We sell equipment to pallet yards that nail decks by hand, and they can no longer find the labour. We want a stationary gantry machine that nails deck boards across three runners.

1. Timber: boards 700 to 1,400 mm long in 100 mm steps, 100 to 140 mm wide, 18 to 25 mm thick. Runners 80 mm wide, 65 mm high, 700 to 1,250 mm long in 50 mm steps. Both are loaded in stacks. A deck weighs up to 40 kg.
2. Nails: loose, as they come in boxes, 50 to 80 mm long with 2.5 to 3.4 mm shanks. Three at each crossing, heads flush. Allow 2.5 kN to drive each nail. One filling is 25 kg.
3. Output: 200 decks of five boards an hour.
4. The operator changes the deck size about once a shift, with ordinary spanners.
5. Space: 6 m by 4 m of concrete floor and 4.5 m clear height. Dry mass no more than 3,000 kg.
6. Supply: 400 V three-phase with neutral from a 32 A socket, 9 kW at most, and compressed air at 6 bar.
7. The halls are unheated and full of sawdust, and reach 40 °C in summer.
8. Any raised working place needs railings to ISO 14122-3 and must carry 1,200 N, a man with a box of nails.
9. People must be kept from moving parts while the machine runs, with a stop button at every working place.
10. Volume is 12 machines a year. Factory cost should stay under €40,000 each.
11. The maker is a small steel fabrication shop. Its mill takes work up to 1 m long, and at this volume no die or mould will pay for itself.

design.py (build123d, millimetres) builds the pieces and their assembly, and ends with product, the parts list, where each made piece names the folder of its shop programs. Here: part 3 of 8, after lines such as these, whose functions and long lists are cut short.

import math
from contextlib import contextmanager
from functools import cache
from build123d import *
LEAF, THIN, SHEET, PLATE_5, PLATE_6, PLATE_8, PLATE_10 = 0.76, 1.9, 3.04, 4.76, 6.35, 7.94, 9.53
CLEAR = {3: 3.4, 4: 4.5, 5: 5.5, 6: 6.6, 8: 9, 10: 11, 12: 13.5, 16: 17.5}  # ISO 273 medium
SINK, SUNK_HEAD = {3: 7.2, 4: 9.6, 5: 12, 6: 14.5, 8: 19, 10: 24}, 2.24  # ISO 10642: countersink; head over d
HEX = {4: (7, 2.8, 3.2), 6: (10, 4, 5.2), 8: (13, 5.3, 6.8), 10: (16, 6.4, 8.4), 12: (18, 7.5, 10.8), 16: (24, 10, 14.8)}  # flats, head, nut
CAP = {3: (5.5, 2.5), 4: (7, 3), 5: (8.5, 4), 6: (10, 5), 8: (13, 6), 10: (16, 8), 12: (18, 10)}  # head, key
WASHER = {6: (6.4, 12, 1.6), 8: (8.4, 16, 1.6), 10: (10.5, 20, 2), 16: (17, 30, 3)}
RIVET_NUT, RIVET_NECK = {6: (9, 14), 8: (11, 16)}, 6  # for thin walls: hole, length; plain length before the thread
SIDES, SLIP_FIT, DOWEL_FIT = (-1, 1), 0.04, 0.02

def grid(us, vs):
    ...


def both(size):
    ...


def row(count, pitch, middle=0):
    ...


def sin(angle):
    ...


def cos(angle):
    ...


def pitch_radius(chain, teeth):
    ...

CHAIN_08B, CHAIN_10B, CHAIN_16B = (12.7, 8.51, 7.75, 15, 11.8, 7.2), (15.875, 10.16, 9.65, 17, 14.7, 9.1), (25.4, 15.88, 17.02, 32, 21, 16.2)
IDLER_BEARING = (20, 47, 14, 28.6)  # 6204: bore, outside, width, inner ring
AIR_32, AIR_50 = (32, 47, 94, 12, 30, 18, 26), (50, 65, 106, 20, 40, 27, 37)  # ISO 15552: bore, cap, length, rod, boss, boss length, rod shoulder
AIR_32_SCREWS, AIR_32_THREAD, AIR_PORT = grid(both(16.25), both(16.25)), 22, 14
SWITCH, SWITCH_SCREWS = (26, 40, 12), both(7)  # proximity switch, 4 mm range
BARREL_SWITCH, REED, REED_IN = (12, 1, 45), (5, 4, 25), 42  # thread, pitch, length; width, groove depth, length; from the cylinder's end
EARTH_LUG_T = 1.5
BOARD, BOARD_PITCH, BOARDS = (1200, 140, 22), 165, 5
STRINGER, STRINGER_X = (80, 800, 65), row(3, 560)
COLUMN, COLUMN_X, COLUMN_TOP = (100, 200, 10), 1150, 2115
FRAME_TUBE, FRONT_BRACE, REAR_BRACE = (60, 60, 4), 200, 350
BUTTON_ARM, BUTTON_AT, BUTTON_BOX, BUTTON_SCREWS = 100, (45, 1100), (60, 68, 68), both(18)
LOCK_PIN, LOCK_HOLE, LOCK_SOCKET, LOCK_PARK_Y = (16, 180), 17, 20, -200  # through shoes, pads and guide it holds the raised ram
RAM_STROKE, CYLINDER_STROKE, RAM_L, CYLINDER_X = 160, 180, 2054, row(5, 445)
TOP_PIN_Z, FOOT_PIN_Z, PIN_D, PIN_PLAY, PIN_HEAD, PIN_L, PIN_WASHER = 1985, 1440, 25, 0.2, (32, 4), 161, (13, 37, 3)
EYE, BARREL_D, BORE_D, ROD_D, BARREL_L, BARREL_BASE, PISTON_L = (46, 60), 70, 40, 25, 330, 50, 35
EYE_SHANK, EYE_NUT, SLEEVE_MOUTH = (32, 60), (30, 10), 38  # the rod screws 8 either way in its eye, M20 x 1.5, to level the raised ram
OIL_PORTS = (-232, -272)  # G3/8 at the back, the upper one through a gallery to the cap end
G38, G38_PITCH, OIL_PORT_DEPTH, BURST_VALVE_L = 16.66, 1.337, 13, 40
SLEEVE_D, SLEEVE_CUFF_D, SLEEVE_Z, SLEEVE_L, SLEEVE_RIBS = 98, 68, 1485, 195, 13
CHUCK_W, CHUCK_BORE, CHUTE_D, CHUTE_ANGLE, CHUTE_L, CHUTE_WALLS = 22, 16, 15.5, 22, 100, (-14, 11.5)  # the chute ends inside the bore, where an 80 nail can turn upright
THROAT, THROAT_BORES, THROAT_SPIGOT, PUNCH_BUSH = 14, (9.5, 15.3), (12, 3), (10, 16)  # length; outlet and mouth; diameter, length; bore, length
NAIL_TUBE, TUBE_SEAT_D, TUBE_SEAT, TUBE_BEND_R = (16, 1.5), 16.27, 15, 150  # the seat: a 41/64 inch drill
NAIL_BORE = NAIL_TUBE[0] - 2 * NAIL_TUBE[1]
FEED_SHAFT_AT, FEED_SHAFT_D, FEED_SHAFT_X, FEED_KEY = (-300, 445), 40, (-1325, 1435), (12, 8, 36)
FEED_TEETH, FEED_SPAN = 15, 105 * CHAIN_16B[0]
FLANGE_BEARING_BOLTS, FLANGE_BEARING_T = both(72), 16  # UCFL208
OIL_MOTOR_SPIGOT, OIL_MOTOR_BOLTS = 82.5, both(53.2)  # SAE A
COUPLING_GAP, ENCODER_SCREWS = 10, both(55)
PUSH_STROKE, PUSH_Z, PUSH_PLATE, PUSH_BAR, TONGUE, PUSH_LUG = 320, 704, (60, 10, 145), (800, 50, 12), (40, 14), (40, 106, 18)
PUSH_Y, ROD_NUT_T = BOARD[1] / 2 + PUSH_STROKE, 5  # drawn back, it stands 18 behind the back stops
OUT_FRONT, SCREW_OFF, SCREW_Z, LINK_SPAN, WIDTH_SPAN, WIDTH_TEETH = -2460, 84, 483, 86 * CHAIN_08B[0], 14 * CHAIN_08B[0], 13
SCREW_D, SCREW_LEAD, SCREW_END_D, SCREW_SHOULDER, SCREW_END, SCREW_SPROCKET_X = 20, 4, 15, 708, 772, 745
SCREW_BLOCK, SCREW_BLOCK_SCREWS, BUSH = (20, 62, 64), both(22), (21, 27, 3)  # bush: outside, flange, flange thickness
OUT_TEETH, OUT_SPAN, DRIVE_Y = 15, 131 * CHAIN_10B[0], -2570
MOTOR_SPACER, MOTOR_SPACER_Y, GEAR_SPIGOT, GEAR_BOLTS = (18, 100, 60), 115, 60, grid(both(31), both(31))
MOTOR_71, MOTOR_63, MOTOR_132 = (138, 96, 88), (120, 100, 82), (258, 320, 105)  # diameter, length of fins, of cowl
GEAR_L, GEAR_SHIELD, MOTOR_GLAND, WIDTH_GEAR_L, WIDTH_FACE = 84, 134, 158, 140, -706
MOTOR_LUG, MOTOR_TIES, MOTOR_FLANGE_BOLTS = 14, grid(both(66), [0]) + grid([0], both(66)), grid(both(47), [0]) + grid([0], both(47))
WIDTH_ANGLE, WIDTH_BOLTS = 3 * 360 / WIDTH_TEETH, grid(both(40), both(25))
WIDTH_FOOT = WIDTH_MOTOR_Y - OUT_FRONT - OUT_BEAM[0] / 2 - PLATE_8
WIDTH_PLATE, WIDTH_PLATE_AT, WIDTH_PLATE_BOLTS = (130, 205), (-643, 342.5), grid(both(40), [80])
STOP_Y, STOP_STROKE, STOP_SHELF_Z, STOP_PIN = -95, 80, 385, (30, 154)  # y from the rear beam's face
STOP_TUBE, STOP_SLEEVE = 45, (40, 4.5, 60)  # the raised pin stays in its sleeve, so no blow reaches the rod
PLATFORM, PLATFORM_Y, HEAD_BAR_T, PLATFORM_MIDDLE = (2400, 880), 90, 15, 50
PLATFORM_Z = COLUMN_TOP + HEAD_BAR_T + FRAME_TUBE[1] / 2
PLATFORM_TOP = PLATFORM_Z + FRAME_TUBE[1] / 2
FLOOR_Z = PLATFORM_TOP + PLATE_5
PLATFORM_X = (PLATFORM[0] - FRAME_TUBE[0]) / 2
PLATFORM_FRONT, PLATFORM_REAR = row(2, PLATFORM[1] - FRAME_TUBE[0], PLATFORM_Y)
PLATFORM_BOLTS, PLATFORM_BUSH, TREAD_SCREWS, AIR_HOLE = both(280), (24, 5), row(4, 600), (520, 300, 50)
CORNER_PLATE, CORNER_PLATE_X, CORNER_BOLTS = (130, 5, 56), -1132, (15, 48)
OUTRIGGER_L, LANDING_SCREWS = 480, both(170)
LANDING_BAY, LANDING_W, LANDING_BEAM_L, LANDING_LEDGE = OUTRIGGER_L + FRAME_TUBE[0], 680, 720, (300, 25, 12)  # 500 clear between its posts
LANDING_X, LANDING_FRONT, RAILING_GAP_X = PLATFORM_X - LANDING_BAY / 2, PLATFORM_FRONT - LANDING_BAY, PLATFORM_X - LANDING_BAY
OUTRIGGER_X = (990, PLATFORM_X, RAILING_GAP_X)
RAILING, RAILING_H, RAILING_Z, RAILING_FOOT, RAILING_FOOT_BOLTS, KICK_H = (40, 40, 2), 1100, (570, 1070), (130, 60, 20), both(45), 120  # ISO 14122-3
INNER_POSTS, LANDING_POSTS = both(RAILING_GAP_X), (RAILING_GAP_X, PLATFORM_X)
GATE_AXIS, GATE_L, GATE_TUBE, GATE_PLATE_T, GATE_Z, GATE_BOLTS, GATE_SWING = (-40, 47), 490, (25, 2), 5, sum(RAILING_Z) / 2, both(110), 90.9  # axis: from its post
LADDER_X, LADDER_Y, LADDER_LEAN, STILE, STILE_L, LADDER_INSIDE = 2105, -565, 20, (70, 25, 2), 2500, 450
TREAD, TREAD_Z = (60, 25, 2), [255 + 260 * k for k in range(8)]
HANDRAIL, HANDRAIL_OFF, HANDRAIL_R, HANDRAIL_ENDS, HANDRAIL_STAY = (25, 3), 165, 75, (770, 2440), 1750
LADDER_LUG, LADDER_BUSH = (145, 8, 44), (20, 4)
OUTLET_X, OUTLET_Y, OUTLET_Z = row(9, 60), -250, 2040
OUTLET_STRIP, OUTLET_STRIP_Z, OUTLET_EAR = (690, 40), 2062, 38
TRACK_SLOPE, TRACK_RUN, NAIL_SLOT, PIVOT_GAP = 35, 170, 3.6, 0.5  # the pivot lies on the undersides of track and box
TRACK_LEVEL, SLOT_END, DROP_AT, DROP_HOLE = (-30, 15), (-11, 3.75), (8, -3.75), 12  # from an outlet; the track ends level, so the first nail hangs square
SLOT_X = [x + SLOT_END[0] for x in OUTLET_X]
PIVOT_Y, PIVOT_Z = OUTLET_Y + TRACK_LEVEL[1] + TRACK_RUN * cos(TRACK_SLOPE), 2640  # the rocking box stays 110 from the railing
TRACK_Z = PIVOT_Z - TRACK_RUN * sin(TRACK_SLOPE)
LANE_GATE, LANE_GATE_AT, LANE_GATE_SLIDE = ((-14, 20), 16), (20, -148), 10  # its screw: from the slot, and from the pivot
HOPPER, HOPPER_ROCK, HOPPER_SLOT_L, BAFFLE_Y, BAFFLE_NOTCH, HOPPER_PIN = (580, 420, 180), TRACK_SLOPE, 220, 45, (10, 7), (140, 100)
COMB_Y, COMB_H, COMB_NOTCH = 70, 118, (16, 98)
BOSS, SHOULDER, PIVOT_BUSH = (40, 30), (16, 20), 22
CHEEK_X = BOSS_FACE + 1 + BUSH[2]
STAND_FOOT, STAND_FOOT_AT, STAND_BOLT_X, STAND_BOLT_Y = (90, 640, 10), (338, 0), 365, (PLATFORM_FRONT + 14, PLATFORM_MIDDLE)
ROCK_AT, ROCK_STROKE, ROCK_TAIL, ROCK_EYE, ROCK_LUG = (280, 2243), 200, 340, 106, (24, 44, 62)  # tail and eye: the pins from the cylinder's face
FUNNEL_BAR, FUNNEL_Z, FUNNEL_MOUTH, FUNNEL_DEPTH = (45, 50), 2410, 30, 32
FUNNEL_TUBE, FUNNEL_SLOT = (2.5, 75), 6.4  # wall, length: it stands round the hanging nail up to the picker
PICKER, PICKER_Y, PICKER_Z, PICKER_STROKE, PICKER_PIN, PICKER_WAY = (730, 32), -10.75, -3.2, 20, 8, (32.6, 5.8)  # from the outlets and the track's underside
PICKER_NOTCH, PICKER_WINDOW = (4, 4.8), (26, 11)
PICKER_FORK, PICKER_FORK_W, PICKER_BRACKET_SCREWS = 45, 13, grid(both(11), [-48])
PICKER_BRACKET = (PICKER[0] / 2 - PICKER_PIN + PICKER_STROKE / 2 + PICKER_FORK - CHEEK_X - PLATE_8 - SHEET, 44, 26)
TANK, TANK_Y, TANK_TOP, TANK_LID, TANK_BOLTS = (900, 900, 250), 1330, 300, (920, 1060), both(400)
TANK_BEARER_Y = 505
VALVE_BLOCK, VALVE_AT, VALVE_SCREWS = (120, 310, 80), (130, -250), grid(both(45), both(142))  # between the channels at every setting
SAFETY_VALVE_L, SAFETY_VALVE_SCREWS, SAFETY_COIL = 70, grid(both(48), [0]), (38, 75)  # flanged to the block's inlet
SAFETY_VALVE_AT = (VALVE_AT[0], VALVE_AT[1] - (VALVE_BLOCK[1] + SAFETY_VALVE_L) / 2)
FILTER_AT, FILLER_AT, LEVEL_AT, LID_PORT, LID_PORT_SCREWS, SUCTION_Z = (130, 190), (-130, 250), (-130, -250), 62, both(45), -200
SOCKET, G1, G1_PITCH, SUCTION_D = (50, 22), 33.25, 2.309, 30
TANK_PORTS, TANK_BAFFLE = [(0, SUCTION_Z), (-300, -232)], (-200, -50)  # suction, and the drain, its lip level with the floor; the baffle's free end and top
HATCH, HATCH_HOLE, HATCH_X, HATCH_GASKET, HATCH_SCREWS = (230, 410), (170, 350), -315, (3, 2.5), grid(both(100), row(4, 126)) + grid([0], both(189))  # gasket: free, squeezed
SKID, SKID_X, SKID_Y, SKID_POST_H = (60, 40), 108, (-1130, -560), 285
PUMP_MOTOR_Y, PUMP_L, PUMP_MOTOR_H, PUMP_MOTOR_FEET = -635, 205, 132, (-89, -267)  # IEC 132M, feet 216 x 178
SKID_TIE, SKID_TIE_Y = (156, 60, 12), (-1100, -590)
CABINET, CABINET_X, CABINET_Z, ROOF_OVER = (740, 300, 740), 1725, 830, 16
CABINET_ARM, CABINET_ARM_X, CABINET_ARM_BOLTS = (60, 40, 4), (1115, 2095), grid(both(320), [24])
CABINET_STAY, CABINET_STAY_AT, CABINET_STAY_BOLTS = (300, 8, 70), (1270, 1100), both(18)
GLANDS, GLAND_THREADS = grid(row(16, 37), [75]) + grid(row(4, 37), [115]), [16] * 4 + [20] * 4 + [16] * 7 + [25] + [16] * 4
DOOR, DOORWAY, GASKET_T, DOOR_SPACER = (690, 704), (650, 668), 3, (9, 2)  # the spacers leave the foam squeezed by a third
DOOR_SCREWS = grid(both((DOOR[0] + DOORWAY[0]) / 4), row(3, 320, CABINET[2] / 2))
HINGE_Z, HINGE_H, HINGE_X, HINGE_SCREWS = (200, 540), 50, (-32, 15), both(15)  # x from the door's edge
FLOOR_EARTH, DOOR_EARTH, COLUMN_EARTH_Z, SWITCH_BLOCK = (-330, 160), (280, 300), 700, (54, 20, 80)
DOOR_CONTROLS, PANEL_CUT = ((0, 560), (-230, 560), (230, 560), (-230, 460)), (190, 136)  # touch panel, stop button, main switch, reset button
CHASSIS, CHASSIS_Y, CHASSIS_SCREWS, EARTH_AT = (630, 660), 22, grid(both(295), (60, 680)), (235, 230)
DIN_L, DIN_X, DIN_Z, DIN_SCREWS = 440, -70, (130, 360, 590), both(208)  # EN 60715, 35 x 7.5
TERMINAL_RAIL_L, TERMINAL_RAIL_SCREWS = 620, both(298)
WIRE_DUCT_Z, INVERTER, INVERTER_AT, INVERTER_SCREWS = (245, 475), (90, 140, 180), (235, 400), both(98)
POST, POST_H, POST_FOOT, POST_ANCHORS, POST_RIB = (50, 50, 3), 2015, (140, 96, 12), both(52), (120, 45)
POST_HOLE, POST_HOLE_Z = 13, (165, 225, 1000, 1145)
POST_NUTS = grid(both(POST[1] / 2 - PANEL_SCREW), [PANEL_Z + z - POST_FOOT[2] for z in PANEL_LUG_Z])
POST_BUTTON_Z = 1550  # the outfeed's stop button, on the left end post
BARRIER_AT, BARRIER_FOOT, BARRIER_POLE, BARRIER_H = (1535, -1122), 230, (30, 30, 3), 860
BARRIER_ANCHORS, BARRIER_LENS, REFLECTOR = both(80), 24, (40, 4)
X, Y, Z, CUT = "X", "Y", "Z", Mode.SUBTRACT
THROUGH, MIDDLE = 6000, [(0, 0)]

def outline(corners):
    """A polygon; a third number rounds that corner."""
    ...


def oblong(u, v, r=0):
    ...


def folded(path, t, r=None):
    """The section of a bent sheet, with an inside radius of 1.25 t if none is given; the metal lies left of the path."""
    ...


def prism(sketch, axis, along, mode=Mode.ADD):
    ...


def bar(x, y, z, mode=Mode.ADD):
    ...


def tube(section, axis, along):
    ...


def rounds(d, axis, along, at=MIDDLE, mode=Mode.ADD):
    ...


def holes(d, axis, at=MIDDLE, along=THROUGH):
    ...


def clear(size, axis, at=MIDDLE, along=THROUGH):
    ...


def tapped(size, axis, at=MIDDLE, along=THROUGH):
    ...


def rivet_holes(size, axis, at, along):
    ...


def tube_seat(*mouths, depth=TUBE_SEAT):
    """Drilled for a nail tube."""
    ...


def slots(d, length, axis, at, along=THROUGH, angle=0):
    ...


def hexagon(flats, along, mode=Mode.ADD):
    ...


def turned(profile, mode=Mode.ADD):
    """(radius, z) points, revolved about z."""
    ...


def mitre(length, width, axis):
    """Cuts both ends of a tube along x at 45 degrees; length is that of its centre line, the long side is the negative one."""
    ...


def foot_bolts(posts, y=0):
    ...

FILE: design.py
@cache
def make_platform_front_tube():
    top = (0, FRAME_TUBE[1])
    with BuildPart() as beam:
        tube(FRAME_TUBE, X, PLATFORM[0])
        mitre(2 * PLATFORM_X, FRAME_TUBE[0], Z)
        holes(PLATFORM_BUSH[0], Z, foot_bolts(INNER_POSTS))
        rivet_holes(8, Z, grid(both(STAND_BOLT_X), [STAND_BOLT_Y[0] - PLATFORM_FRONT]), top)
        rivet_holes(8, Y, [(CORNER_PLATE_X + x, 0) for x in CORNER_BOLTS], (-FRAME_TUBE[0], 0))
    return beam.part


@cache
def make_platform_rear_tube():
    with BuildPart() as beam:
        tube(FRAME_TUBE, X, PLATFORM[0])
        mitre(2 * PLATFORM_X, FRAME_TUBE[0], Z)
        holes(PLATFORM_BUSH[0], Z, foot_bolts(INNER_POSTS))
        rivet_holes(6, Z, grid(TREAD_SCREWS, [0]), (0, FRAME_TUBE[1]))
    return beam.part


@cache
def make_platform_side_tube():
    with BuildPart() as beam:
        tube(FRAME_TUBE, X, PLATFORM[1])
        mitre(PLATFORM_REAR - PLATFORM_FRONT, FRAME_TUBE[0], Z)
        holes(PLATFORM_BUSH[0], Z, grid(PLATFORM_BOLTS, [0]))
    return beam.part


@cache
def make_platform_middle_tube():
    with BuildPart() as beam:
        tube(FRAME_TUBE, X, PLATFORM[0] - 2 * FRAME_TUBE[0])
        rivet_holes(8, Z, grid(both(STAND_BOLT_X), [0]), (0, FRAME_TUBE[1]))
    return beam.part


@cache
def make_platform_bush():  # keeps a through bolt from crushing the tube
    with BuildPart() as bush:
        rounds(PLATFORM_BUSH[0], Z, FRAME_TUBE[1])
        holes(PLATFORM_BUSH[0] - 2 * PLATFORM_BUSH[1], Z)
    return bush.part


@cache
def make_outrigger():
    with BuildPart() as beam:
        tube(FRAME_TUBE, Y, OUTRIGGER_L)
        rivet_holes(6, Z, grid([0], LANDING_SCREWS), (0, FRAME_TUBE[1]))
    return beam.part


@cache
def make_landing_beam():
    with BuildPart() as beam:
        tube(FRAME_TUBE, X, LANDING_BEAM_L)
        holes(PLATFORM_BUSH[0], Z, foot_bolts(row(2, LANDING_BAY)))
    return beam.part


@cache
def make_landing_ledge():
    with BuildPart() as ledge:
        bar(*[(-size, 0) for size in LANDING_LEDGE])
    return ledge.part


@cache
def make_ladder_lug():
    with BuildPart() as lug:
        bar((0, LADDER_LUG[0]), *LADDER_LUG[1:])
        clear(10, Y, [(stile_x(PLATFORM_Z) - PLATFORM[0] / 2, 0)])
    return lug.part


@cache
def make_corner_plate():
    with BuildPart() as plate:
        bar(CORNER_PLATE[0], (-CORNER_PLATE[1], 0), CORNER_PLATE[2])
        clear(8, Y, grid(CORNER_BOLTS, [0]))
    return plate.part


@cache
def make_floor_plate():  # tread plate, drawn plain
    front = PLATFORM_FRONT - PLATFORM_Y
    with BuildPart() as plate:
        prism(oblong(*PLATFORM, 5), Z, (0, PLATE_5))
        clear(12, Z, grid(both(PLATFORM_X), PLATFORM_BOLTS) + foot_bolts(INNER_POSTS, front) + foot_bolts(INNER_POSTS, -front))
        clear(8, Z, [(x, y - PLATFORM_Y) for x, y in grid(both(STAND_BOLT_X), (*STAND_BOLT_Y, OUTLET_Y))])
        clear(6, Z, grid(TREAD_SCREWS, [-front]))
        holes(NAIL_TUBE[0] + 4, Z, grid(OUTLET_X, [OUTLET_Y - PLATFORM_Y]))
        holes(AIR_HOLE[2], Z, [(AIR_HOLE[0], AIR_HOLE[1] - PLATFORM_Y)])
    return plate.part


@cache
def make_landing_plate():  # y = 0 is the landing beam's middle
    with BuildPart() as plate:
        prism(oblong(LANDING_W, (-FRAME_TUBE[0] / 2, LANDING_BAY - FRAME_TUBE[0] / 2 - 1), 5), Z, (0, PLATE_5))
        clear(6, Z, [(x - LANDING_X, LANDING_BAY / 2 + y) for x, y in grid(OUTRIGGER_X, LANDING_SCREWS)])
        clear(12, Z, foot_bolts(row(2, LANDING_BAY)))
    return plate.part


@cache
def make_railing_sole():
    with BuildPart() as sole:
        bar(RAILING_FOOT[1], PLATFORM[1], (0, RAILING_FOOT[2]))
        clear(12, Z, grid([0], PLATFORM_BOLTS))
    return sole.part


@cache
def make_railing_foot():
    with BuildPart() as foot:
        bar(*RAILING_FOOT[:2], (0, RAILING_FOOT[2]))
        clear(12, Z, grid(RAILING_FOOT_BOLTS, [0]))
    return foot.part


@cache
def make_railing_post():
    with BuildPart() as post:
        tube(RAILING, Z, (0, RAILING_H))
    return post.part


@cache
def make_gate_post():  # drilled for the hinge, the switch and the stop button
    with BuildPart() as post:
        add(make_railing_post())
        rivet_holes(8, Y, [(0, GATE_Z + z) for z in GATE_BOLTS], (0, RAILING[1]))
        tapped(3, Y, grid(SWITCH_SCREWS, [GATE_Z]), (0, RAILING[1]))
        tapped(4, X, [(0, GATE_Z + GATE_BOLTS[1] + z) for z in BUTTON_SCREWS], (-RAILING[0], 0))
    return post.part


def railing_bar(between):
    with BuildPart() as rail:
        tube(RAILING, X, between - RAILING[0])
        clear(4, Z, along=(-RAILING[1], 0))  # vent
    return rail.part


@cache
def make_rear_railing_bar():
    return railing_bar(2 * RAILING_GAP_X)


@cache
def make_front_railing_bar():
    return railing_bar(LANDING_BAY)


@cache
def make_end_railing_bar():
    return railing_bar(PLATFORM_REAR - PLATFORM_FRONT)


def kick_plate(*posts):
    """It lies on the posts' outer faces, notched over their feet."""
    with BuildPart() as plate:
        prism(oblong(2 * max(posts) + RAILING[0], (2, KICK_H), 5), Y, (RAILING[1] / 2, RAILING[1] / 2 + SHEET))
        for x in posts:
            bar(tuple(row(2, RAILING_FOOT[0] + 2, x)), THROUGH, (0, RAILING_FOOT[2] + 1), CUT)
    return plate.part


@cache
def make_rear_kick_plate():
    return kick_plate(*both(PLATFORM_X), *INNER_POSTS)


@cache
def make_landing_kick_plate():
    return kick_plate(*row(2, LANDING_BAY))


@cache
def make_front_kick_plate():  # it ends at the landing's side plate
    with BuildPart() as plate:
        add(make_rear_kick_plate())
        bar((-THROUGH, RAILING[0] / 2 + SHEET - RAILING_GAP_X), THROUGH, THROUGH, CUT)
    return plate.part


@cache
def make_end_kick_plate():
    with BuildPart() as plate:
        prism(oblong(PLATFORM_REAR - PLATFORM_FRONT + RAILING[0], (RAILING_FOOT[2] + 1, KICK_H), 5), X, (RAILING[0] / 2, RAILING[0] / 2 + SHEET))
    return plate.part


def stile_x(z):
    return LADDER_X - z * sin(LADDER_LEAN) / cos(LADDER_LEAN)


@cache
def make_ladder_stile():
    with BuildPart() as stile:
        tube(STILE, Z, (-STILE[0], STILE_L))
        with Locations(Rot(0, LADDER_LEAN, 0)):
            bar(3 * STILE[0], THROUGH, (-2 * STILE[0], 0), CUT)
        holes(LADDER_BUSH[0], Y, [(0, PLATFORM_Z / cos(LADDER_LEAN))])
    return stile.part


@cache
def make_ladder_bush():  # keeps the bolt from crushing the stile
    with BuildPart() as bush:
        rounds(LADDER_BUSH[0], Y, STILE[1])
        holes(LADDER_BUSH[0] - 2 * LADDER_BUSH[1], Y)
    return bush.part


@cache
def make_ladder_tread():
    with BuildPart() as tread:
        tube(TREAD, Y, LADDER_INSIDE)
        clear(4, Z, along=(-TREAD[1], 0))  # vent
    return tread.part


@cache
def make_handrail():
    length = HANDRAIL_ENDS[1] - HANDRAIL_ENDS[0]
    with BuildPart() as rail:
        with BuildLine() as path:
            FilletPolyline((0, 0, 0), (HANDRAIL_OFF, 0, 0), (HANDRAIL_OFF, 0, length), (0, 0, length), radius=HANDRAIL_R)
        with BuildSketch(Plane.YZ):
            Circle(HANDRAIL[0] / 2)
            Circle(HANDRAIL[0] / 2 - HANDRAIL[1], mode=CUT)
        sweep(path=path.wire())
    return rail.part


@cache
def make_handrail_stay():
    with BuildPart() as stay:
        rounds(HANDRAIL[0], X, (0, HANDRAIL_OFF - HANDRAIL[0] / 2))
        holes(HANDRAIL[0] - 2 * HANDRAIL[1], X)
    return stay.part


# ==== Nail feed
def on_track(along):
    """A place on the slope's underside, so far from the pivot; the track's origin is over the outlets' line."""
    return Pos(0, PIVOT_Y - OUTLET_Y, PIVOT_Z - TRACK_Z) * Rot(TRACK_SLOPE, 0, 0) * Pos(0, along, 0)


@cache
def make_stand_cheek():
    foot, way_y, way_z = FLOOR_Z + STAND_FOOT[2] - PIVOT_Z, OUTLET_Y + PICKER_Y - PIVOT_Y, TRACK_Z + PICKER_Z - PIVOT_Z
    front = way_y - PICKER[1]
    with BuildPart() as cheek:
        prism(outline([(front + 30, foot), (100, foot), (30, 45, 25), (front, way_z + 30, 10), (front, foot + 100, 10)]), X, PLATE_8)
        prism(outline([(-110, foot + 60, 20), (30, foot + 60, 20), (-10, -90, 20), (-110, -150, 20)]), X, THROUGH, CUT)
        holes(PIVOT_BUSH, X)
        prism(Pos(way_y, way_z) * oblong(*PICKER_WAY), X, THROUGH, CUT)
        tapped(5, X, [(way_y + y, way_z + z) for y, z in PICKER_BRACKET_SCREWS])
    return cheek.part


@cache
def make_stand_foot():
    with BuildPart() as foot:
        bar(*STAND_FOOT)
        clear(8, Z, [(STAND_BOLT_X - STAND_FOOT_AT[0], y - STAND_FOOT_AT[1]) for y in STAND_BOLT_Y])
        tapped(8, Z, [(STAND_BOLT_X - STAND_FOOT_AT[0], OUTLET_Y - STAND_FOOT_AT[1])])
    return foot.part


@cache
def make_rock_lug():
    foot = FLOOR_Z + STAND_FOOT[2] - ROCK_AT[1]
    with BuildPart() as lug:
        bar((-ROCK_LUG[0], 0), ROCK_LUG[1], (foot, foot + ROCK_LUG[2]))
        tapped(12, X)
    return lug.part


@cache
def make_nail_track():  # each slot turns aside and forward to its drop hole
    top, cross = on_track(-PIVOT_GAP).position, Vector(DROP_AT) - Vector(SLOT_END)
    with BuildPart() as track:
        prism(folded([(TRACK_LEVEL[0], 0), (TRACK_LEVEL[1], 0), (top.Y, top.Z)], SHEET), X, 2 * CHEEK_X)
        with Locations(*[on_track(0) * Pos(x, 0, 0) for x in both(CHEEK_X)]):  # room for the box's sides
            Box(2 * CHEEK_X - HOPPER[0] + 4, 2 * COMB_Y, 4 * SHEET, mode=CUT)
        slots(NAIL_SLOT, TRACK_RUN, Z, grid(SLOT_X, [SLOT_END[1] + TRACK_RUN / 2]), angle=90)
        slots(NAIL_SLOT, cross.length, Z, [(x + cross.X / 2, SLOT_END[1] + cross.Y / 2) for x in SLOT_X], angle=math.degrees(math.atan2(cross.Y, cross.X)))
        holes(DROP_HOLE, Z, [(x + DROP_AT[0], DROP_AT[1]) for x in OUTLET_X])
        with Locations(*[on_track(LANE_GATE_AT[1]) * Pos(x + LANE_GATE_AT[0], 0, 0) for x in SLOT_X]):  # M5
            Cylinder(2.5, 4 * SHEET, mode=CUT)
    return track.part


@cache
def make_lane_gate():  # slid over its slot, it shuts off one chuck
    with BuildPart() as gate:
        prism(oblong(*LANE_GATE, 3), Z, (0, SHEET))
        slots(CLEAR[5], LANE_GATE_SLIDE, Z, [(LANE_GATE_SLIDE / 2, 0)])
    return gate.part


@cache
def make_comb_rib():  # the hanging nails pass through its notches
    with BuildPart() as rib:
        bar(HOPPER[0] - 4, SHEET, (-COMB_H, 0))
        slots(COMB_NOTCH[0], 2 * COMB_NOTCH[1] - COMB_NOTCH[0], Y, grid(SLOT_X, [0]), angle=90)
    return rib.part


@cache
def make_funnel_bar():
    with BuildPart() as funnel:
        bar(2 * CHEEK_X, FUNNEL_BAR[0], (0, FUNNEL_BAR[1]))
        tube_seat(*[Pos(x, 0, 0) * Rot(180, 0, 0) for x in OUTLET_X])
        holes(NAIL_BORE, Z, grid(OUTLET_X, [0]))
        with Locations(*[(x, 0, FUNNEL_BAR[1] - FUNNEL_DEPTH / 2) for x in OUTLET_X]):
            Cone(NAIL_BORE / 2, FUNNEL_MOUTH / 2, FUNNEL_DEPTH, mode=CUT)
        tapped(6, Y, grid(OUTLET_X, [TUBE_SEAT / 2]), (-FUNNEL_BAR[0], 0))
    return funnel.part


@cache
def make_funnel_tube():  # the hanging nails come in through its slit
    with BuildPart() as funnel:
        rounds(FUNNEL_MOUTH + 2 * FUNNEL_TUBE[0], Z, (0, FUNNEL_TUBE[1]))
        holes(FUNNEL_MOUTH, Z)
        bar(tuple(row(2, FUNNEL_SLOT, SLOT_END[0])), (0, FUNNEL_MOUTH), THROUGH, CUT)
    return funnel.part


@cache
def make_outlet_tube():
    with BuildPart() as outlet:
        rounds(NAIL_TUBE[0], Z, (0, FUNNEL_Z + TUBE_SEAT - OUTLET_Z))
        holes(NAIL_BORE, Z)
    return outlet.part

@cache
def make_outlet_strip():
    half, top = OUTLET_STRIP[0] / 2, PLATFORM_TOP - OUTLET_STRIP_Z - SHEET
    with BuildPart() as strip:
        prism(folded([(-half - OUTLET_EAR, top), (-half, top), (-half, 0), (half, 0), (half, top), (half + OUTLET_EAR, top)], SHEET), Y, OUTLET_STRIP[1])
        holes(NAIL_TUBE[0] + 1, Z, grid(OUTLET_X, [0]))
        clear(8, Z, grid(both(STAND_BOLT_X), [0]))
    return strip.part


@cache
def make_picker_bar():  # a notch takes one shank, and the cross slot leads it into the window, where its head can fall
    root = PICKER[1] / 2 - PICKER_NOTCH[1]
    with BuildPart() as picker:
        prism(oblong(*PICKER, 3), Z, PLATE_5)
        for x in SLOT_X:
            flank = x + (PICKER_STROKE - PICKER_NOTCH[0]) / 2
            bar((flank, flank + PICKER_NOTCH[0]), (root, PICKER[1]), THROUGH, CUT)
            bar((flank, flank + PICKER_WINDOW[0]), (root - PICKER_WINDOW[1], root), THROUGH, CUT)
        clear(5, Z, grid(both(PICKER[0] / 2 - PICKER_PIN), [0]))
    return picker.part


@cache
def make_picker_bracket():
    reach, wide, drop = PICKER_BRACKET
    with BuildPart() as bracket:
        prism(folded([(reach, 16), (reach, -drop), (0, -drop), (0, -drop - 32)], SHEET), Y, wide)
        holes(16.5, X)
        clear(5, X, PICKER_BRACKET_SCREWS)
    return bracket.part


@cache
def make_hopper_floor():
    with BuildPart() as floor:
        prism(folded([(PIVOT_GAP, 0), (HOPPER[1], 0), (HOPPER[1], HOPPER[2])], SHEET), X, HOPPER[0])
        slots(NAIL_SLOT, HOPPER_SLOT_L, Z, grid(SLOT_X, [HOPPER_SLOT_L / 2]), angle=90)
    return floor.part


@cache
def make_hopper_side():
    nose = BOSS[0] / 2 + 8
    with BuildPart() as side:
        prism(outline([(-nose, -nose, 20), (HOPPER[1] + 8, -nose, 8), (HOPPER[1] + 8, HOPPER[2], 8), (nose, HOPPER[2], 8), (-nose, nose, 20)]), X, PLATE_5)
    return side.part


@cache
def make_hopper_baffle():  # it ties the floor's fingers; only heads that hang in a slot pass its notches
    with BuildPart() as baffle:
        bar(HOPPER[0], SHEET, (SHEET, HOPPER[2]))
        for x in SLOT_X:
            prism(Pos(x, SHEET) * oblong(BAFFLE_NOTCH[0], 2 * BAFFLE_NOTCH[1], 2), Y, THROUGH, CUT)
    return baffle.part


@cache
def make_hopper_grid_rod():
    with BuildPart() as rod:
        rounds(8, X, HOPPER[0])
    return rod.part


@cache
def make_hopper_boss():
    with BuildPart() as boss:
        rounds(BOSS[0], X, BOSS[1])
        tapped(12, X)
    return boss.part


# ==== Hydraulic unit
@cache
def make_tank_trough():
    half = TANK[0] / 2
    with BuildPart() as trough:
        prism(folded([(-half, 0), (-half, -TANK[2]), (half, -TANK[2]), (half, 0)], SHEET), Y, TANK[1])
    return trough.part


@cache
def make_tank_end():
    with BuildPart() as end:
        prism(oblong(TANK[0] + 10, (-TANK[2] - 12, 0)), Y, SHEET)
        holes(SUCTION_D, Y, TANK_PORTS)
    return end.part


@cache
def make_tank_baffle():  # the returning oil goes round it
    (free, top), wall, floor = TANK_BAFFLE, TANK[0] / 2 - SHEET, SHEET - TANK[2]
    with BuildPart() as baffle:
        prism(outline([(free, floor), (wall - 20, floor), (wall, floor + 20), (wall, top), (free, top, 20)]), Y, SHEET)
    return baffle.part


@cache
def make_tank_socket():  # G1
    with BuildPart() as socket:
        rounds(SOCKET[0], Y, SOCKET[1])
        tapped(G1, Y)
    return socket.part


@cache
def make_tank_lid():
    with BuildPart() as lid:
        prism(oblong(*TANK_LID, 10), Z, (0, PLATE_6))
        clear(8, Z, grid(TANK_BOLTS, both(TANK_BEARER_Y)))
        for (x, y), at in ((VALVE_AT, VALVE_SCREWS), (SAFETY_VALVE_AT, SAFETY_VALVE_SCREWS), ((HATCH_X, 0), HATCH_SCREWS)):
            tapped(6, Z, [(x + dx, y + dy) for dx, dy in at])
        prism(Pos(HATCH_X, 0) * oblong(*HATCH_HOLE, 20), Z, THROUGH, CUT)
        holes(LID_PORT, Z, [FILTER_AT, FILLER_AT, LEVEL_AT])
        tapped(6, Z, [(x + dx, y) for (x, y), dx in grid([FILTER_AT, FILLER_AT, LEVEL_AT], LID_PORT_SCREWS)])
    return lid.part


@cache
def make_tank_hatch():  # for cleaning, and for the strainer
    with BuildPart() as hatch:
        prism(oblong(*HATCH, 15), Z, (0, PLATE_6))
        clear(6, Z, HATCH_SCREWS)
    return hatch.part


@cache
def make_pump_skid():
    with BuildPart() as skid:
        bar(SKID[0], (0, SKID_Y[1] - SKID_Y[0]), SKID[1])
        tapped(10, Z, [(0, PUMP_MOTOR_Y + y - SKID_Y[0]) for y in PUMP_MOTOR_FEET])
    return skid.part


@cache
def make_skid_tie():
    with BuildPart() as tie:
        bar(*SKID_TIE)
        clear(12, Z)
    return tie.part


@cache
def make_skid_post():
    with BuildPart() as post:
        tube(FRAME_TUBE, Z, (0, SKID_POST_H))
        clear(6, Y, [(0, FRAME_TUBE[0])], (0, FRAME_TUBE[1]))  # vent
    return post.part


@cache
def make_skid_head():
    with BuildPart() as head:
        bar(2 * SKID_X + FRAME_TUBE[0], *SKID_TIE[1:])
    return head.part


# ==== Cabinet and guards
@cache
def make_cabinet_arm():
    with BuildPart() as arm:
        tube(CABINET_ARM, X, tuple(x - CABINET_X for x in CABINET_ARM_X))
        rivet_holes(8, Z, [(x, CABINET_STAY[1] + y - CABINET_ARM[0] / 2) for x, y in CABINET_ARM_BOLTS], (0, CABINET_ARM[1]))
    return arm.part


@cache
def make_cabinet_stay():
    with BuildPart() as stay:
        bar(CABINET_STAY[0], (0, CABINET_STAY[1]), CABINET_STAY[2])
        clear(8, Y, grid([COLUMN_X - CABINET_STAY_AT[0]], CABINET_STAY_BOLTS))
        tapped(8, Y, grid([CABINET_STAY_AT[0] - COLUMN_X], CABINET_STAY_BOLTS))
    return stay.part


@cache
def make_cabinet_shell():
    half, deep = CABINET[0] / 2, CABINET[1] - PLATE_5
    with BuildPart() as shell:
        prism(folded([(-half, deep), (-half, 0), (half, 0), (half, deep)], THIN), Z, (SHEET, CABINET[2]))
        clear(8, Y, [(2 * CABINET_STAY_AT[0] - COLUMN_X - CABINET_X, CABINET_STAY_AT[1] + z - CABINET_Z) for z in CABINET_STAY_BOLTS], (0, THIN))
    return shell.part


def door_outline(size):
    return oblong(size[0], tuple(row(2, size[1], CABINET[2] / 2)), 5)


@cache
def make_door_frame():
    with BuildPart() as frame:
        bar(CABINET[0], (-PLATE_5, 0), (SHEET, CABINET[2]))
        prism(door_outline(DOORWAY), Y, THROUGH, CUT)
        tapped(4, Y, DOOR_SCREWS + [(DOOR[0] / 2 + HINGE_X[1], z + dz) for z, dz in grid(HINGE_Z, HINGE_SCREWS)])
    return frame.part


@cache
def make_cabinet_floor():
    with BuildPart() as floor:
        prism(oblong(CABINET[0], (0, CABINET[1]), 2.25 * THIN), Z, (0, SHEET))
        for at, d in zip(GLANDS, GLAND_THREADS):
            holes(d + 0.5, Z, [at])
        clear(8, Z, CABINET_ARM_BOLTS)
        clear(6, Z, [FLOOR_EARTH])
    return floor.part


@cache
def make_cabinet_roof():
    front, back = -ROOF_OVER, CABINET[1] + ROOF_OVER
    with BuildPart() as roof:
        prism(folded([(front, -ROOF_OVER), (front, 0), (back, 0), (back, -ROOF_OVER)], THIN), X, CABINET[0] + 2 * ROOF_OVER)
    return roof.part


@cache
def make_chassis_stud():
    with BuildPart() as stud:
        rounds(16, Y, (THIN, CHASSIS_Y))
        tapped(6, Y)
    return stud.part


@cache
def make_cabinet_chassis():
    with BuildPart() as plate:
        prism(door_outline(CHASSIS), Y, (0, PLATE_5))
        clear(6, Y, CHASSIS_SCREWS)
        tapped(4, Y, [(DIN_X + x, z) for x, z in grid(DIN_SCREWS, (DIN_Z[1], *WIRE_DUCT_Z))] + grid(TERMINAL_RAIL_SCREWS, DIN_Z[::2]))
        tapped(4, Y, [(INVERTER_AT[0], INVERTER_AT[1] + z) for z in INVERTER_SCREWS])
        clear(6, Y, [EARTH_AT])
    return plate.part


@cache
def make_cabinet_door():
    with BuildPart() as door:
        prism(door_outline(DOOR), Y, (0, THIN))
        clear(4, Y, DOOR_SCREWS + [(DOOR[0] / 2 + HINGE_X[0], z + dz) for z, dz in grid(HINGE_Z, HINGE_SCREWS)])
        clear(6, Y, [DOOR_EARTH])
        bar(PANEL_CUT[0], THROUGH, tuple(row(2, PANEL_CUT[1], DOOR_CONTROLS[0][1])), CUT)
        holes(22.5, Y, DOOR_CONTROLS[1:])  # IEC 60947-5-1, 22 mm
    return door.part


@cache
def make_fence_post():
    with BuildPart() as post:
        tube(POST, Z, (0, POST_H))
        rivet_holes(6, X, POST_NUTS, (0, POST[0]))
    return post.part


@cache
def make_fence_end_post():
    with BuildPart() as post:
        add(make_fence_post())
        holes(POST_HOLE, Y, grid([0], POST_HOLE_Z))
        holes(POST_HOLE, X, grid([0], POST_HOLE_Z), (0, POST[0]))
        tapped(4, X, [(0, POST_BUTTON_Z + z - POST_FOOT[2]) for z in BUTTON_SCREWS], (-POST[0], 0))
    return post.part


@cache
def make_post_foot():
    with BuildPart() as foot:
        bar(*POST_FOOT)
        clear(12, Z, grid(POST_ANCHORS, [0]))
    return foot.part


@cache
def make_post_rib():
    with BuildPart() as rib:
        prism(outline([(-POST_RIB[0] / 2, 0), (POST_RIB[0] / 2, 0), (POST_RIB[0] / 2, 8), (POST[0] / 2, POST_RIB[1]), (-POST[0] / 2, POST_RIB[1]), (-POST_RIB[0] / 2, 8)]), Y, PLATE_5)
    return rib.part


@cache
def make_barrier_foot():
    with BuildPart() as foot:
        bar(BARRIER_FOOT, BARRIER_FOOT, (0, POST_FOOT[2]))
        clear(12, Z, grid(BARRIER_ANCHORS, [0]))
    return foot.part


@cache
def make_barrier_pole():
    with BuildPart() as pole:
        tube(BARRIER_POLE, Z, (0, BARRIER_H))
        tapped(3, Y, grid(SWITCH_SCREWS, [BARRIER_H - SWITCH[1]]), (0, BARRIER_POLE[1]))
    return pole.part


# ==== The work
@cache
def make_deck_board():
    with BuildPart() as board:
        bar(*BOARD[:2], (0, BOARD[2]))
    return board.part


@cache
def make_stringer():
    with BuildPart() as stringer:
        bar(*STRINGER[:2], (0, STRINGER[2]))
    return stringer.part


# ==== Bought parts. Motors and air cylinders stand with their mounting face on z = 0 and their shaft or rod along +z.
@cache
def make_hex_bolt(d, length):
    with BuildPart() as bolt:
        hexagon(HEX[d][0], (0, HEX[d][1]))
        rounds(d, Z, (-length, 0))
    return bolt.part


@cache
def make_cap_screw(d, length):
    with BuildPart() as screw:
        rounds(CAP[d][0], Z, (0, d))
        hexagon(CAP[d][1], (0.45 * d, d), CUT)
        rounds(d, Z, (-length, 0))
    return screw.part


@cache
def make_countersunk_screw(d, length):
    with BuildPart() as screw:
        turned([(0, 0), (SUNK_HEAD * d / 2, 0), (d / 2, (1 - SUNK_HEAD) * d / 2), (d / 2, -length), (0, -length)])
        hexagon(round(0.62 * d), (-0.5 * d, 0), CUT)
    return screw.part


@cache
def make_set_screw(d, length):
    with BuildPart() as screw:
        rounds(d, Z, (-length, 0))
        hexagon(d / 2, (-d / 2, 0), CUT)
    return screw.part


@cache
def make_nut(d):
    with BuildPart() as nut:
        hexagon(HEX[d][0], (0, HEX[d][2]))
        tapped(d, Z)
    return nut.part


@cache
def make_rod_nut():
    with BuildPart() as nut:
        hexagon(HEX[10][0], (0, ROD_NUT_T))
        tapped(10, Z)
    return nut.part


@cache
def make_nose_nut():
    with BuildPart() as nut:
        hexagon(24, (0, 8))
        tapped(16, Z)
    return nut.part


def rivet_nut(d):  # its flush head and the bulge behind the wall are left off
    with BuildPart() as nut:
        rounds(RIVET_NUT[d][0], Z, (-RIVET_NUT[d][1], 0))
        tapped(d, Z)
        clear(d, Z, along=(-RIVET_NECK, 0))
    return nut.part


@cache
def make_small_rivet_nut():
    return rivet_nut(6)


@cache
def make_large_rivet_nut():
    return rivet_nut(8)


@cache
def make_washer(d):
    with BuildPart() as washer:
        rounds(WASHER[d][1], Z, (0, WASHER[d][2]))
        holes(WASHER[d][0], Z)
    return washer.part


@cache
def make_dowel(d, length):
    with BuildPart() as pin:
        rounds(d, Z, (0, length))
    return pin.part


@cache
def make_pin_washer():
    with BuildPart() as washer:
        rounds(PIN_WASHER[1], Z, (0, PIN_WASHER[2]))
        holes(PIN_WASHER[0], Z)
    return washer.part


@cache
def make_earth_lug():  # its crimp barrel is left off
    with BuildPart() as lug:
        rounds(WASHER[6][1], Z, (0, EARTH_LUG_T))
        holes(WASHER[6][0], Z)
    return lug.part


@cache
def make_grease_nipple():
    with BuildPart() as nipple:
        turned([(0, -5.5), (3, -5.5), (3, 3), (2.2, 6), (3.25, 8), (2, 11), (0, 11)])
        hexagon(7, (0, 3))
        holes(1.5, Z)
    return nipple.part


@cache
def make_lock_pin():
    with BuildPart() as pin:
        rounds(LOCK_PIN[0], Z, (-LOCK_PIN[1], 0))
        chamfer(pin.edges().sort_by(Axis.Z)[0], 2.5)
        rounds(22, Z, (0, 12))
        prism(oblong(23, 60, 11), Z, (12, 30))
    return pin.part


@cache
def make_punch_bush():
    with BuildPart() as bush:
        Cylinder(CHUCK_BORE / 2, PUNCH_BUSH[1], align=(Align.CENTER, Align.CENTER, Align.MIN))
        Cylinder(PUNCH_BUSH[0] / 2, 3 * PUNCH_BUSH[1], mode=Mode.SUBTRACT)
        chamfer(bush.edges().filter_by(GeomType.CIRCLE), 0.4)
    return bush.part


@cache
def make_floor_anchor():  # its length in the concrete is left off
    with BuildPart() as anchor:
        rounds(12, Z, (0, 32))
        rounds(24, Z, (12, 14.5))
        hexagon(18, (14.5, 25))
    return anchor.part


@cache
def make_shoulder_screw():
    with BuildPart() as screw:
        rounds(12, Z, (-18, 0))
        rounds(SHOULDER[0] - 0.04, Z, (0, SHOULDER[1]))
        rounds(24, Z, (SHOULDER[1], SHOULDER[1] + 11))
        hexagon(8, (SHOULDER[1] + 5, SHOULDER[1] + 11), CUT)
    return screw.part


def flanged_bush(bore, outside, length):
    with BuildPart() as bush:
        rounds(outside + BUSH[1] - BUSH[0], Z, (-BUSH[2], 0))
        rounds(outside, Z, (0, length - BUSH[2]))
        holes(bore + 0.04, Z)
    return bush.part


@cache
def make_pivot_bush():
    return flanged_bush(SHOULDER[0], PIVOT_BUSH, 16)


@cache
def make_screw_bush():
    return flanged_bush(SCREW_END_D, BUSH[0], 20)


def tube_plug(section):  # its oversize ribs are drawn as a plain skirt
    w, h, wall = section
    with BuildPart() as plug:
        prism(oblong(w, h, 2 * wall), Z, (0, 5))
        prism(oblong(w - 2 * wall, h - 2 * wall, wall), Z, (-15, 0))
        bar(w - 2 * wall - 5, h - 2 * wall - 5, (-15, 0), CUT)
    return plug.part


@cache
def make_frame_plug():
    return tube_plug(FRAME_TUBE)


@cache
def make_cable_plug():
    with BuildPart() as plug:
        add(tube_plug(FRAME_TUBE))
        holes(36, Z)
    return plug.part


@cache
def make_railing_plug():
    return tube_plug(RAILING)


@cache
def make_post_plug():
    return tube_plug(POST)


@cache
def make_ram_cylinder_barrel():
    with BuildPart() as barrel:
        rounds(BARREL_D, Z, (-BARREL_L, -30))
        chamfer(barrel.edges().filter_by(GeomType.CIRCLE), 3)
        rounds(EYE[0], Y, EYE[1])
        bar(36, 44, (-31, 0))
        holes(PIN_D, Y)
        holes(BORE_D, Z, along=(-BARREL_BASE - PISTON_L - CYLINDER_STROKE, -BARREL_BASE))
        holes(ROD_D + 0.1, Z, along=(-BARREL_L, -BARREL_BASE))
        tapped(G38, Y, grid([0], OIL_PORTS), (BARREL_D / 2 - OIL_PORT_DEPTH, BARREL_D))
    return barrel.part


@cache
def make_ram_cylinder_rod():
    top = TOP_PIN_Z - FOOT_PIN_Z - BARREL_BASE
    with BuildPart() as rod:
        rounds(ROD_D, Z, (0, top))
        rounds(BORE_D - 0.1, Z, (top - PISTON_L, top))
        rounds(EYE_SHANK[0], Z, (0, EYE_SHANK[1]))
        hexagon(EYE_NUT[0], (EYE_SHANK[1], EYE_SHANK[1] + EYE_NUT[1]))
        rounds(EYE[0], Y, EYE[1])
        holes(PIN_D, Y)
    return rod.part


@cache
def make_burst_valve():
    with BuildPart() as valve:
        rounds(G38, Z, (2 - OIL_PORT_DEPTH, 0))
        hexagon(22, (0, BURST_VALVE_L))
        holes(8, Z)
    return valve.part


@cache
def make_rod_sleeve():
    r, pitch, cuff = SLEEVE_D / 2, SLEEVE_L / SLEEVE_RIBS, TOP_PIN_Z - BARREL_L - SLEEVE_Z
    with BuildPart() as sleeve:
        ribs = [p for k in range(SLEEVE_RIBS) for p in ((r - 9, k * pitch), (r, (k + 0.5) * pitch))]
        turned([(SLEEVE_MOUTH / 2, 0), *ribs, (r - 9, SLEEVE_L), (SLEEVE_CUFF_D / 2, SLEEVE_L), (SLEEVE_CUFF_D / 2, cuff), (r - 12, cuff), (r - 12, 4), (SLEEVE_MOUTH / 2, 4)])
    return sleeve.part


def air_barrel(size, stroke):
    bore, cap, length, rod, boss, boss_l, _ = size
    with BuildPart() as barrel:
        prism(oblong(cap - 3, cap - 3, 8), Z, (-length - stroke, 0))
        for z in (0, 26 - length - stroke):
            prism(oblong(cap, cap, 5), Z, (z - 26, z))
        rounds(boss, Z, (0, boss_l))
        holes(bore, Z, along=(-55 - stroke, -30))
        holes(rod + 0.1, Z, along=(-30, boss_l))
        holes(9.7, Y, grid([0], (-AIR_PORT, AIR_PORT - length - stroke)), (cap / 2 - 6, cap))  # G1/8
        if size == AIR_32:
            tapped(6, Z, AIR_32_SCREWS, (-16, 0))
            bar(((cap - 3) / 2 - REED[1], cap), REED[0], (26 - length - stroke, -26), CUT)  # for the reed switches
    return barrel.part


def air_rod(size, stroke):
    with BuildPart() as rod:
        rounds(size[0] - 0.1, Z, (-55 - stroke, -30 - stroke))
        rounds(size[3], Z, (-30 - stroke, size[6]))
        if size == AIR_32:
            rounds(10, Z, (size[6], size[6] + AIR_32_THREAD))
    return rod.part


@cache
def make_push_cylinder_barrel():
    return air_barrel(AIR_32, PUSH_STROKE)


@cache
def make_push_cylinder_rod():
    return air_rod(AIR_32, PUSH_STROKE)


@cache
def make_stop_cylinder_barrel():
    with BuildPart() as barrel:
        add(air_barrel(AIR_32, STOP_STROKE + STOP_TUBE))
        rounds(AIR_32[0], Z, (-30 - STOP_TUBE, -30))
        holes(AIR_32[3] + 0.1, Z, along=(-30 - STOP_TUBE, 0))
    return barrel.part


@cache
def make_stop_cylinder_rod():
    return air_rod(AIR_32, STOP_STROKE + STOP_TUBE)


@cache
def make_rock_cylinder_barrel():
    with BuildPart() as barrel:
        add(air_barrel(AIR_50, ROCK_STROKE))
        bar(SHOULDER[1] - 0.6, 32, (-ROCK_TAIL, -AIR_50[2] - ROCK_STROKE))
        rounds(32, X, SHOULDER[1] - 0.6, [(0, -ROCK_TAIL)])
        holes(SHOULDER[0] + 0.04, X, [(0, -ROCK_TAIL)])
    return barrel.part


@cache
def make_rock_cylinder_rod():
    with BuildPart() as rod:
        add(air_rod(AIR_50, ROCK_STROKE))
        rounds(19, Z, (AIR_50[6], ROCK_EYE))
        hexagon(24, (AIR_50[6], AIR_50[6] + 8))
        rounds(40, X, SHOULDER[1] - 0.6, [(0, ROCK_EYE)])
        holes(SHOULDER[0] + 0.04, X, [(0, ROCK_EYE)])
    return rod.part


@cache
def make_picker_cylinder_barrel():
    with BuildPart() as barrel:
        rounds(20, Z, (-56 - PICKER_STROKE, 0))
        rounds(16, Z, (0, 16))
        holes(16, Z, along=(-26 - PICKER_STROKE, -14))
        holes(6.1, Z, along=(-14, 16))
    return barrel.part


@cache
def make_picker_cylinder_rod():
    with BuildPart() as rod:
        rounds(15.9, Z, (-26 - PICKER_STROKE, -14 - PICKER_STROKE))
        rounds(6, Z, (-14 - PICKER_STROKE, PICKER_FORK - 18))
        bar(PICKER_FORK_W, 8, (PICKER_FORK - 18, PICKER_FORK + 6))
        bar(PLATE_5 + 0.2, THROUGH, (PICKER_FORK - PICKER_PIN, THROUGH), CUT)
        tapped(5, X, [(0, PICKER_FORK)])
    return rod.part


def motor_frame(d, flange, length, box):
    """A finned IEC frame behind its flange, the terminal box (width, reach) toward +y."""
    with BuildPart() as frame:
        with BuildSketch(Plane.XY.offset(-length)):
            Circle(0.43 * d)
            with PolarLocations(0.45 * d, 24):
                Rectangle(0.1 * d, 0.022 * d)
        extrude(amount=length - flange)
        bar(box[0], (0, box[1]), (-flange - 4 - box[0], -flange - 4))
        rounds(0.86 * d, Z, (-length - 12, -length))
    return frame.part


def motor_cowl(d, start, length):
    with BuildPart() as cowl:
        turned([(0.43 * d, -start), (d / 2 + 2, -start), (d / 2 + 2, -start - length, 0.14 * d), (0, -start - length), (0, 2 - start - length), (0.43 * d - 10, 2 - start - length), (0.43 * d, 14 - start - length)])
        holes(0.09 * d, Z, [p for p in grid(row(5, 0.125 * d), row(5, 0.125 * d)) if math.hypot(*p) < 0.3 * d])
    return cowl.part


def keyed_shaft(d, length, key, inside):
    with BuildPart() as shaft:
        rounds(d, Z, (-inside, length))
        chamfer(shaft.edges().sort_by(Axis.Z)[-1], 1)
        bar((0, d / 2 + key[1]), key[0], (length - 32, length - 2))
        rounds(d + 10, Z, (-inside, 10 - inside))
    return shaft.part


def shaft_room(d, inside):
    holes(d + 0.1, Z, along=(-inside, THROUGH))
    holes(d + 10.1, Z, along=(-inside - 0.05, 10.05 - inside))


@cache
def make_rail_gear_case():
    with BuildPart() as case:
        prism(oblong(84, 88, 10), Z, (-GEAR_L, 0))
        rounds(GEAR_SPIGOT, Z, (0, 3))
        turned([(0, -GEAR_L), (36, -GEAR_L), (36, -GEAR_L - 14), (56, -GEAR_L - 16), (56, -GEAR_L - 28), (52, -GEAR_L - 30), (66, -GEAR_L - 40), (66, -GEAR_SHIELD), (0, -GEAR_SHIELD)])
        rounds(14, X, 98, [(-20, -16)])  # oil plugs
        rounds(CAP[6][0], Z, (-GEAR_L - 16, -GEAR_L - 8), MOTOR_FLANGE_BOLTS)
        rounds(MOTOR_LUG, Z, (-GEAR_SHIELD, 12 - GEAR_SHIELD), MOTOR_TIES)
        rounds(CAP[5][0], Z, (-GEAR_SHIELD, 17 - GEAR_SHIELD), MOTOR_TIES)
        tapped(8, Z, GEAR_BOLTS, (-16, 0))
        shaft_room(25, 40)
    return case.part


@cache
def make_rail_motor_frame():
    with BuildPart() as frame:
        add(motor_frame(MOTOR_71[0], GEAR_SHIELD, GEAR_SHIELD + MOTOR_71[1], (76, 108)))
        rounds(20, X, MOTOR_71[0] + 4, [(0, -MOTOR_GLAND)])  # cable entries, either way up
        rounds(MOTOR_LUG + 1, Z, (-GEAR_SHIELD - 12, -GEAR_SHIELD), MOTOR_TIES)
    return frame.part


@cache
def make_rail_motor_cowl():
    return motor_cowl(MOTOR_71[0], GEAR_SHIELD + MOTOR_71[1], MOTOR_71[2])


@cache
def make_rail_motor_shaft():
    return keyed_shaft(25, 50, (8, 3), 40)


@cache
def make_width_gear_case():
    with BuildPart() as case:
        prism(oblong(90, 96, 12), Z, (-WIDTH_GEAR_L + 22, 0))
        bar(80, (-WIDTH_FOOT, 0), (-WIDTH_GEAR_L + 22, -6))
        turned([(0, 22 - WIDTH_GEAR_L), (40, 22 - WIDTH_GEAR_L), (57, 8 - WIDTH_GEAR_L), (57, -WIDTH_GEAR_L), (0, -WIDTH_GEAR_L)])
        tapped(8, Y, [(z, WIDTH_FACE - WIDTH_PLATE_AT[0] + x) for x, z in WIDTH_BOLTS], (-WIDTH_FOOT, 18 - WIDTH_FOOT))
        shaft_room(SCREW_END_D, 40)
    return case.part


@cache
def make_width_motor_frame():
    return motor_frame(MOTOR_63[0], WIDTH_GEAR_L, WIDTH_GEAR_L + MOTOR_63[1], (72, 100))


@cache
def make_width_motor_cowl():
    return motor_cowl(MOTOR_63[0], WIDTH_GEAR_L + MOTOR_63[1], MOTOR_63[2])


@cache
def make_width_motor_shaft():
    return keyed_shaft(SCREW_END_D, SCREW_END + WIDTH_FACE, (5, 2), 40)


@cache
def make_pump_motor():
    with BuildPart() as motor:
        add(motor_frame(MOTOR_132[0], 40, MOTOR_132[1], (120, 188)))
        add(motor_cowl(MOTOR_132[0], MOTOR_132[1], MOTOR_132[2]))
        turned([(0, 0), (125, 0), (125, -14), (105, -14), (111, -40), (0, -40)])
        for s in SIDES:
            bar((s * 60, s * (SKID_X + 22)), (-PUMP_MOTOR_H, 16 - PUMP_MOTOR_H), (PUMP_MOTOR_FEET[1] - 22, PUMP_MOTOR_FEET[0] + 22))
            bar((s * 60, s * 76), (-PUMP_MOTOR_H, -70), (PUMP_MOTOR_FEET[1] - 22, PUMP_MOTOR_FEET[0] + 22))
        holes(12, Y, grid(both(SKID_X), PUMP_MOTOR_FEET), (-PUMP_MOTOR_H, 16 - PUMP_MOTOR_H))
    return motor.part


@cache
def make_gear_pump():  # with its bell housing
    with BuildPart() as pump:
        turned([(0, 0), (125, 0), (125, 12), (90, 14), (70, 85), (0, 85)])
        prism(oblong(110, 130, 25), Z, (85, PUMP_L))
    return pump.part


@cache
def make_feed_motor_case():
    with BuildPart() as case:
        prism(outline([(0, -78, 14), (60, 0, 44), (0, 78, 14), (-60, 0, 44)]), Z, (-14, 0))
        rounds(OIL_MOTOR_SPIGOT, Z, (0, 6))
        rounds(80, Z, (-60, 0))
        prism(oblong(100, 84, 12), Z, (-165, -60))
        bar((0, 62), 70, (-100, -24))  # port block
        clear(10, Z, grid([0], OIL_MOTOR_BOLTS))
        shaft_room(25, 40)
    return case.part


@cache
def make_feed_motor_shaft():
    return keyed_shaft(25, 55, (8, 3), 40)


@cache
def make_feed_shaft():
    with BuildPart() as shaft:
        rounds(FEED_SHAFT_D, Z, FEED_SHAFT_X)
        chamfer(shaft.edges().filter_by(GeomType.CIRCLE), 1)
        bar((FEED_SHAFT_D / 2 - 5, FEED_SHAFT_D), FEED_KEY[0], THROUGH, CUT)  # DIN 6885
    return shaft.part


@cache
def make_feed_key():
    with BuildPart() as key:
        bar((FEED_SHAFT_D / 2 - 5, FEED_SHAFT_D / 2 - 5 + FEED_KEY[1]), FEED_KEY[0], FEED_KEY[2])
    return key.part


@cache
def make_feed_coupling():
    with BuildPart() as coupling:
        rounds(65, Z, (-50, COUPLING_GAP + 45))
        holes(FEED_SHAFT_D, Z, along=(-50, 0))
        bar((0, FEED_SHAFT_D / 2 + 3.3), FEED_KEY[0], (-50, 0), CUT)
        holes(25, Z)
        bar((0, 15.8), 8, (0, THROUGH), CUT)
        tapped(8, X, [(0, -25)], (0, 40))
    return coupling.part


@cache
def make_flange_bearing_housing():
    with BuildPart() as housing:
        prism(outline([(0, -102, 16), (58, 0, 50), (0, 102, 16), (-58, 0, 50)]), Z, (0, FLANGE_BEARING_T))
        rounds(96, Z, (0, 36))
        holes(60, Z)
        holes(80.1, Z, along=(9.95, 32.05))
        holes(14, Z, grid([0], FLANGE_BEARING_BOLTS))
    return housing.part


@cache
def make_flange_bearing_insert():
    with BuildPart() as insert:
        rounds(80, Z, (10, 32))
        rounds(56, Z, (2, 51))
        holes(FEED_SHAFT_D, Z)
        tapped(8, Y, [(0, 44)], (0, 40))
    return insert.part


@cache
def make_encoder_case():
    with BuildPart() as case:
        prism(oblong(126, 24, 10), Z, (0, 3))
        turned([(0, 0), (32, 0), (32, 30), (45, 30), (45, 92, 5), (0, 92)])
        holes(50.1, Z)
        holes(60.1, Z, along=(49.95, 70.05))
        clear(5, Z, grid(ENCODER_SCREWS, [0]))
    return case.part


@cache
def make_encoder_hub():
    with BuildPart() as hub:
        rounds(50, Z, (32, 94))
        rounds(60, Z, (50, 70))
        rounds(56, Z, (93, 113))
        holes(FEED_SHAFT_D, Z)
        tapped(8, Y, [(0, 103)], (0, 40))
    return hub.part


def sprocket_teeth(chain, teeth):
    r, seat = pitch_radius(chain, teeth), chain[1] / 2 + 0.1
    with BuildSketch(mode=Mode.PRIVATE) as wheel:
        Circle(r + 0.4 * chain[1])
        with PolarLocations(r, teeth):
            Circle(seat, mode=CUT)
            Polygon((0, -seat), (seat, -1.4 * seat), (seat, 1.4 * seat), (0, seat), align=None, mode=CUT)
    return wheel.sketch


def hub_sprocket(chain, teeth, bore, key, hub, length, screw):
    """A tooth gap, the keyway and the set screw point along +x."""
    with BuildPart() as sprocket:
        prism(sprocket_teeth(chain, teeth), Z, chain[5])
        rounds(hub, Z, (0, length))
        holes(bore, Z)
        bar((0, bore / 2 + key[1] + 0.3), key[0], THROUGH, CUT)
        tapped(screw, X, [(0, length - 8)], (0, hub / 2))
    return sprocket.part


def idler_sprocket(chain, teeth):
    with BuildPart() as sprocket:
        prism(sprocket_teeth(chain, teeth), Z, chain[5])
        rounds(IDLER_BEARING[1] + 10, Z, IDLER_BEARING[2])
        holes(IDLER_BEARING[3] + 0.1, Z)
        holes(IDLER_BEARING[3] + 6.1, Z, along=6.1)
    return sprocket.part


def idler_inner_ring():
    with BuildPart() as ring:
        rounds(IDLER_BEARING[3], Z, IDLER_BEARING[2])
        rounds(IDLER_BEARING[3] + 6, Z, 6)  # the balls' track
        holes(IDLER_BEARING[0], Z)
    return ring.part


@cache
def make_feed_sprocket():
    return hub_sprocket(CHAIN_16B, FEED_TEETH, FEED_SHAFT_D, (FEED_KEY[0], 3), 70, 32, 8)


@cache
def make_feed_idler():
    return idler_sprocket(CHAIN_16B, FEED_TEETH)


@cache
def make_feed_idler_ring():
    return idler_inner_ring()


@cache
def make_rail_sprocket():
    return hub_sprocket(CHAIN_10B, OUT_TEETH, 25, (8, 3), 51, 25, 6)


@cache
def make_rail_idler():
    return idler_sprocket(CHAIN_10B, OUT_TEETH)


@cache
def make_rail_idler_ring():
    return idler_inner_ring()


@cache
def make_width_sprocket():
    return hub_sprocket(CHAIN_08B, WIDTH_TEETH, SCREW_END_D, (5, 2), 37, 25, 6)


@cache
def make_link_sprocket():
    return hub_sprocket(CHAIN_08B, WIDTH_TEETH, SCREW_D, (6, 2.5), 37, 25, 6)
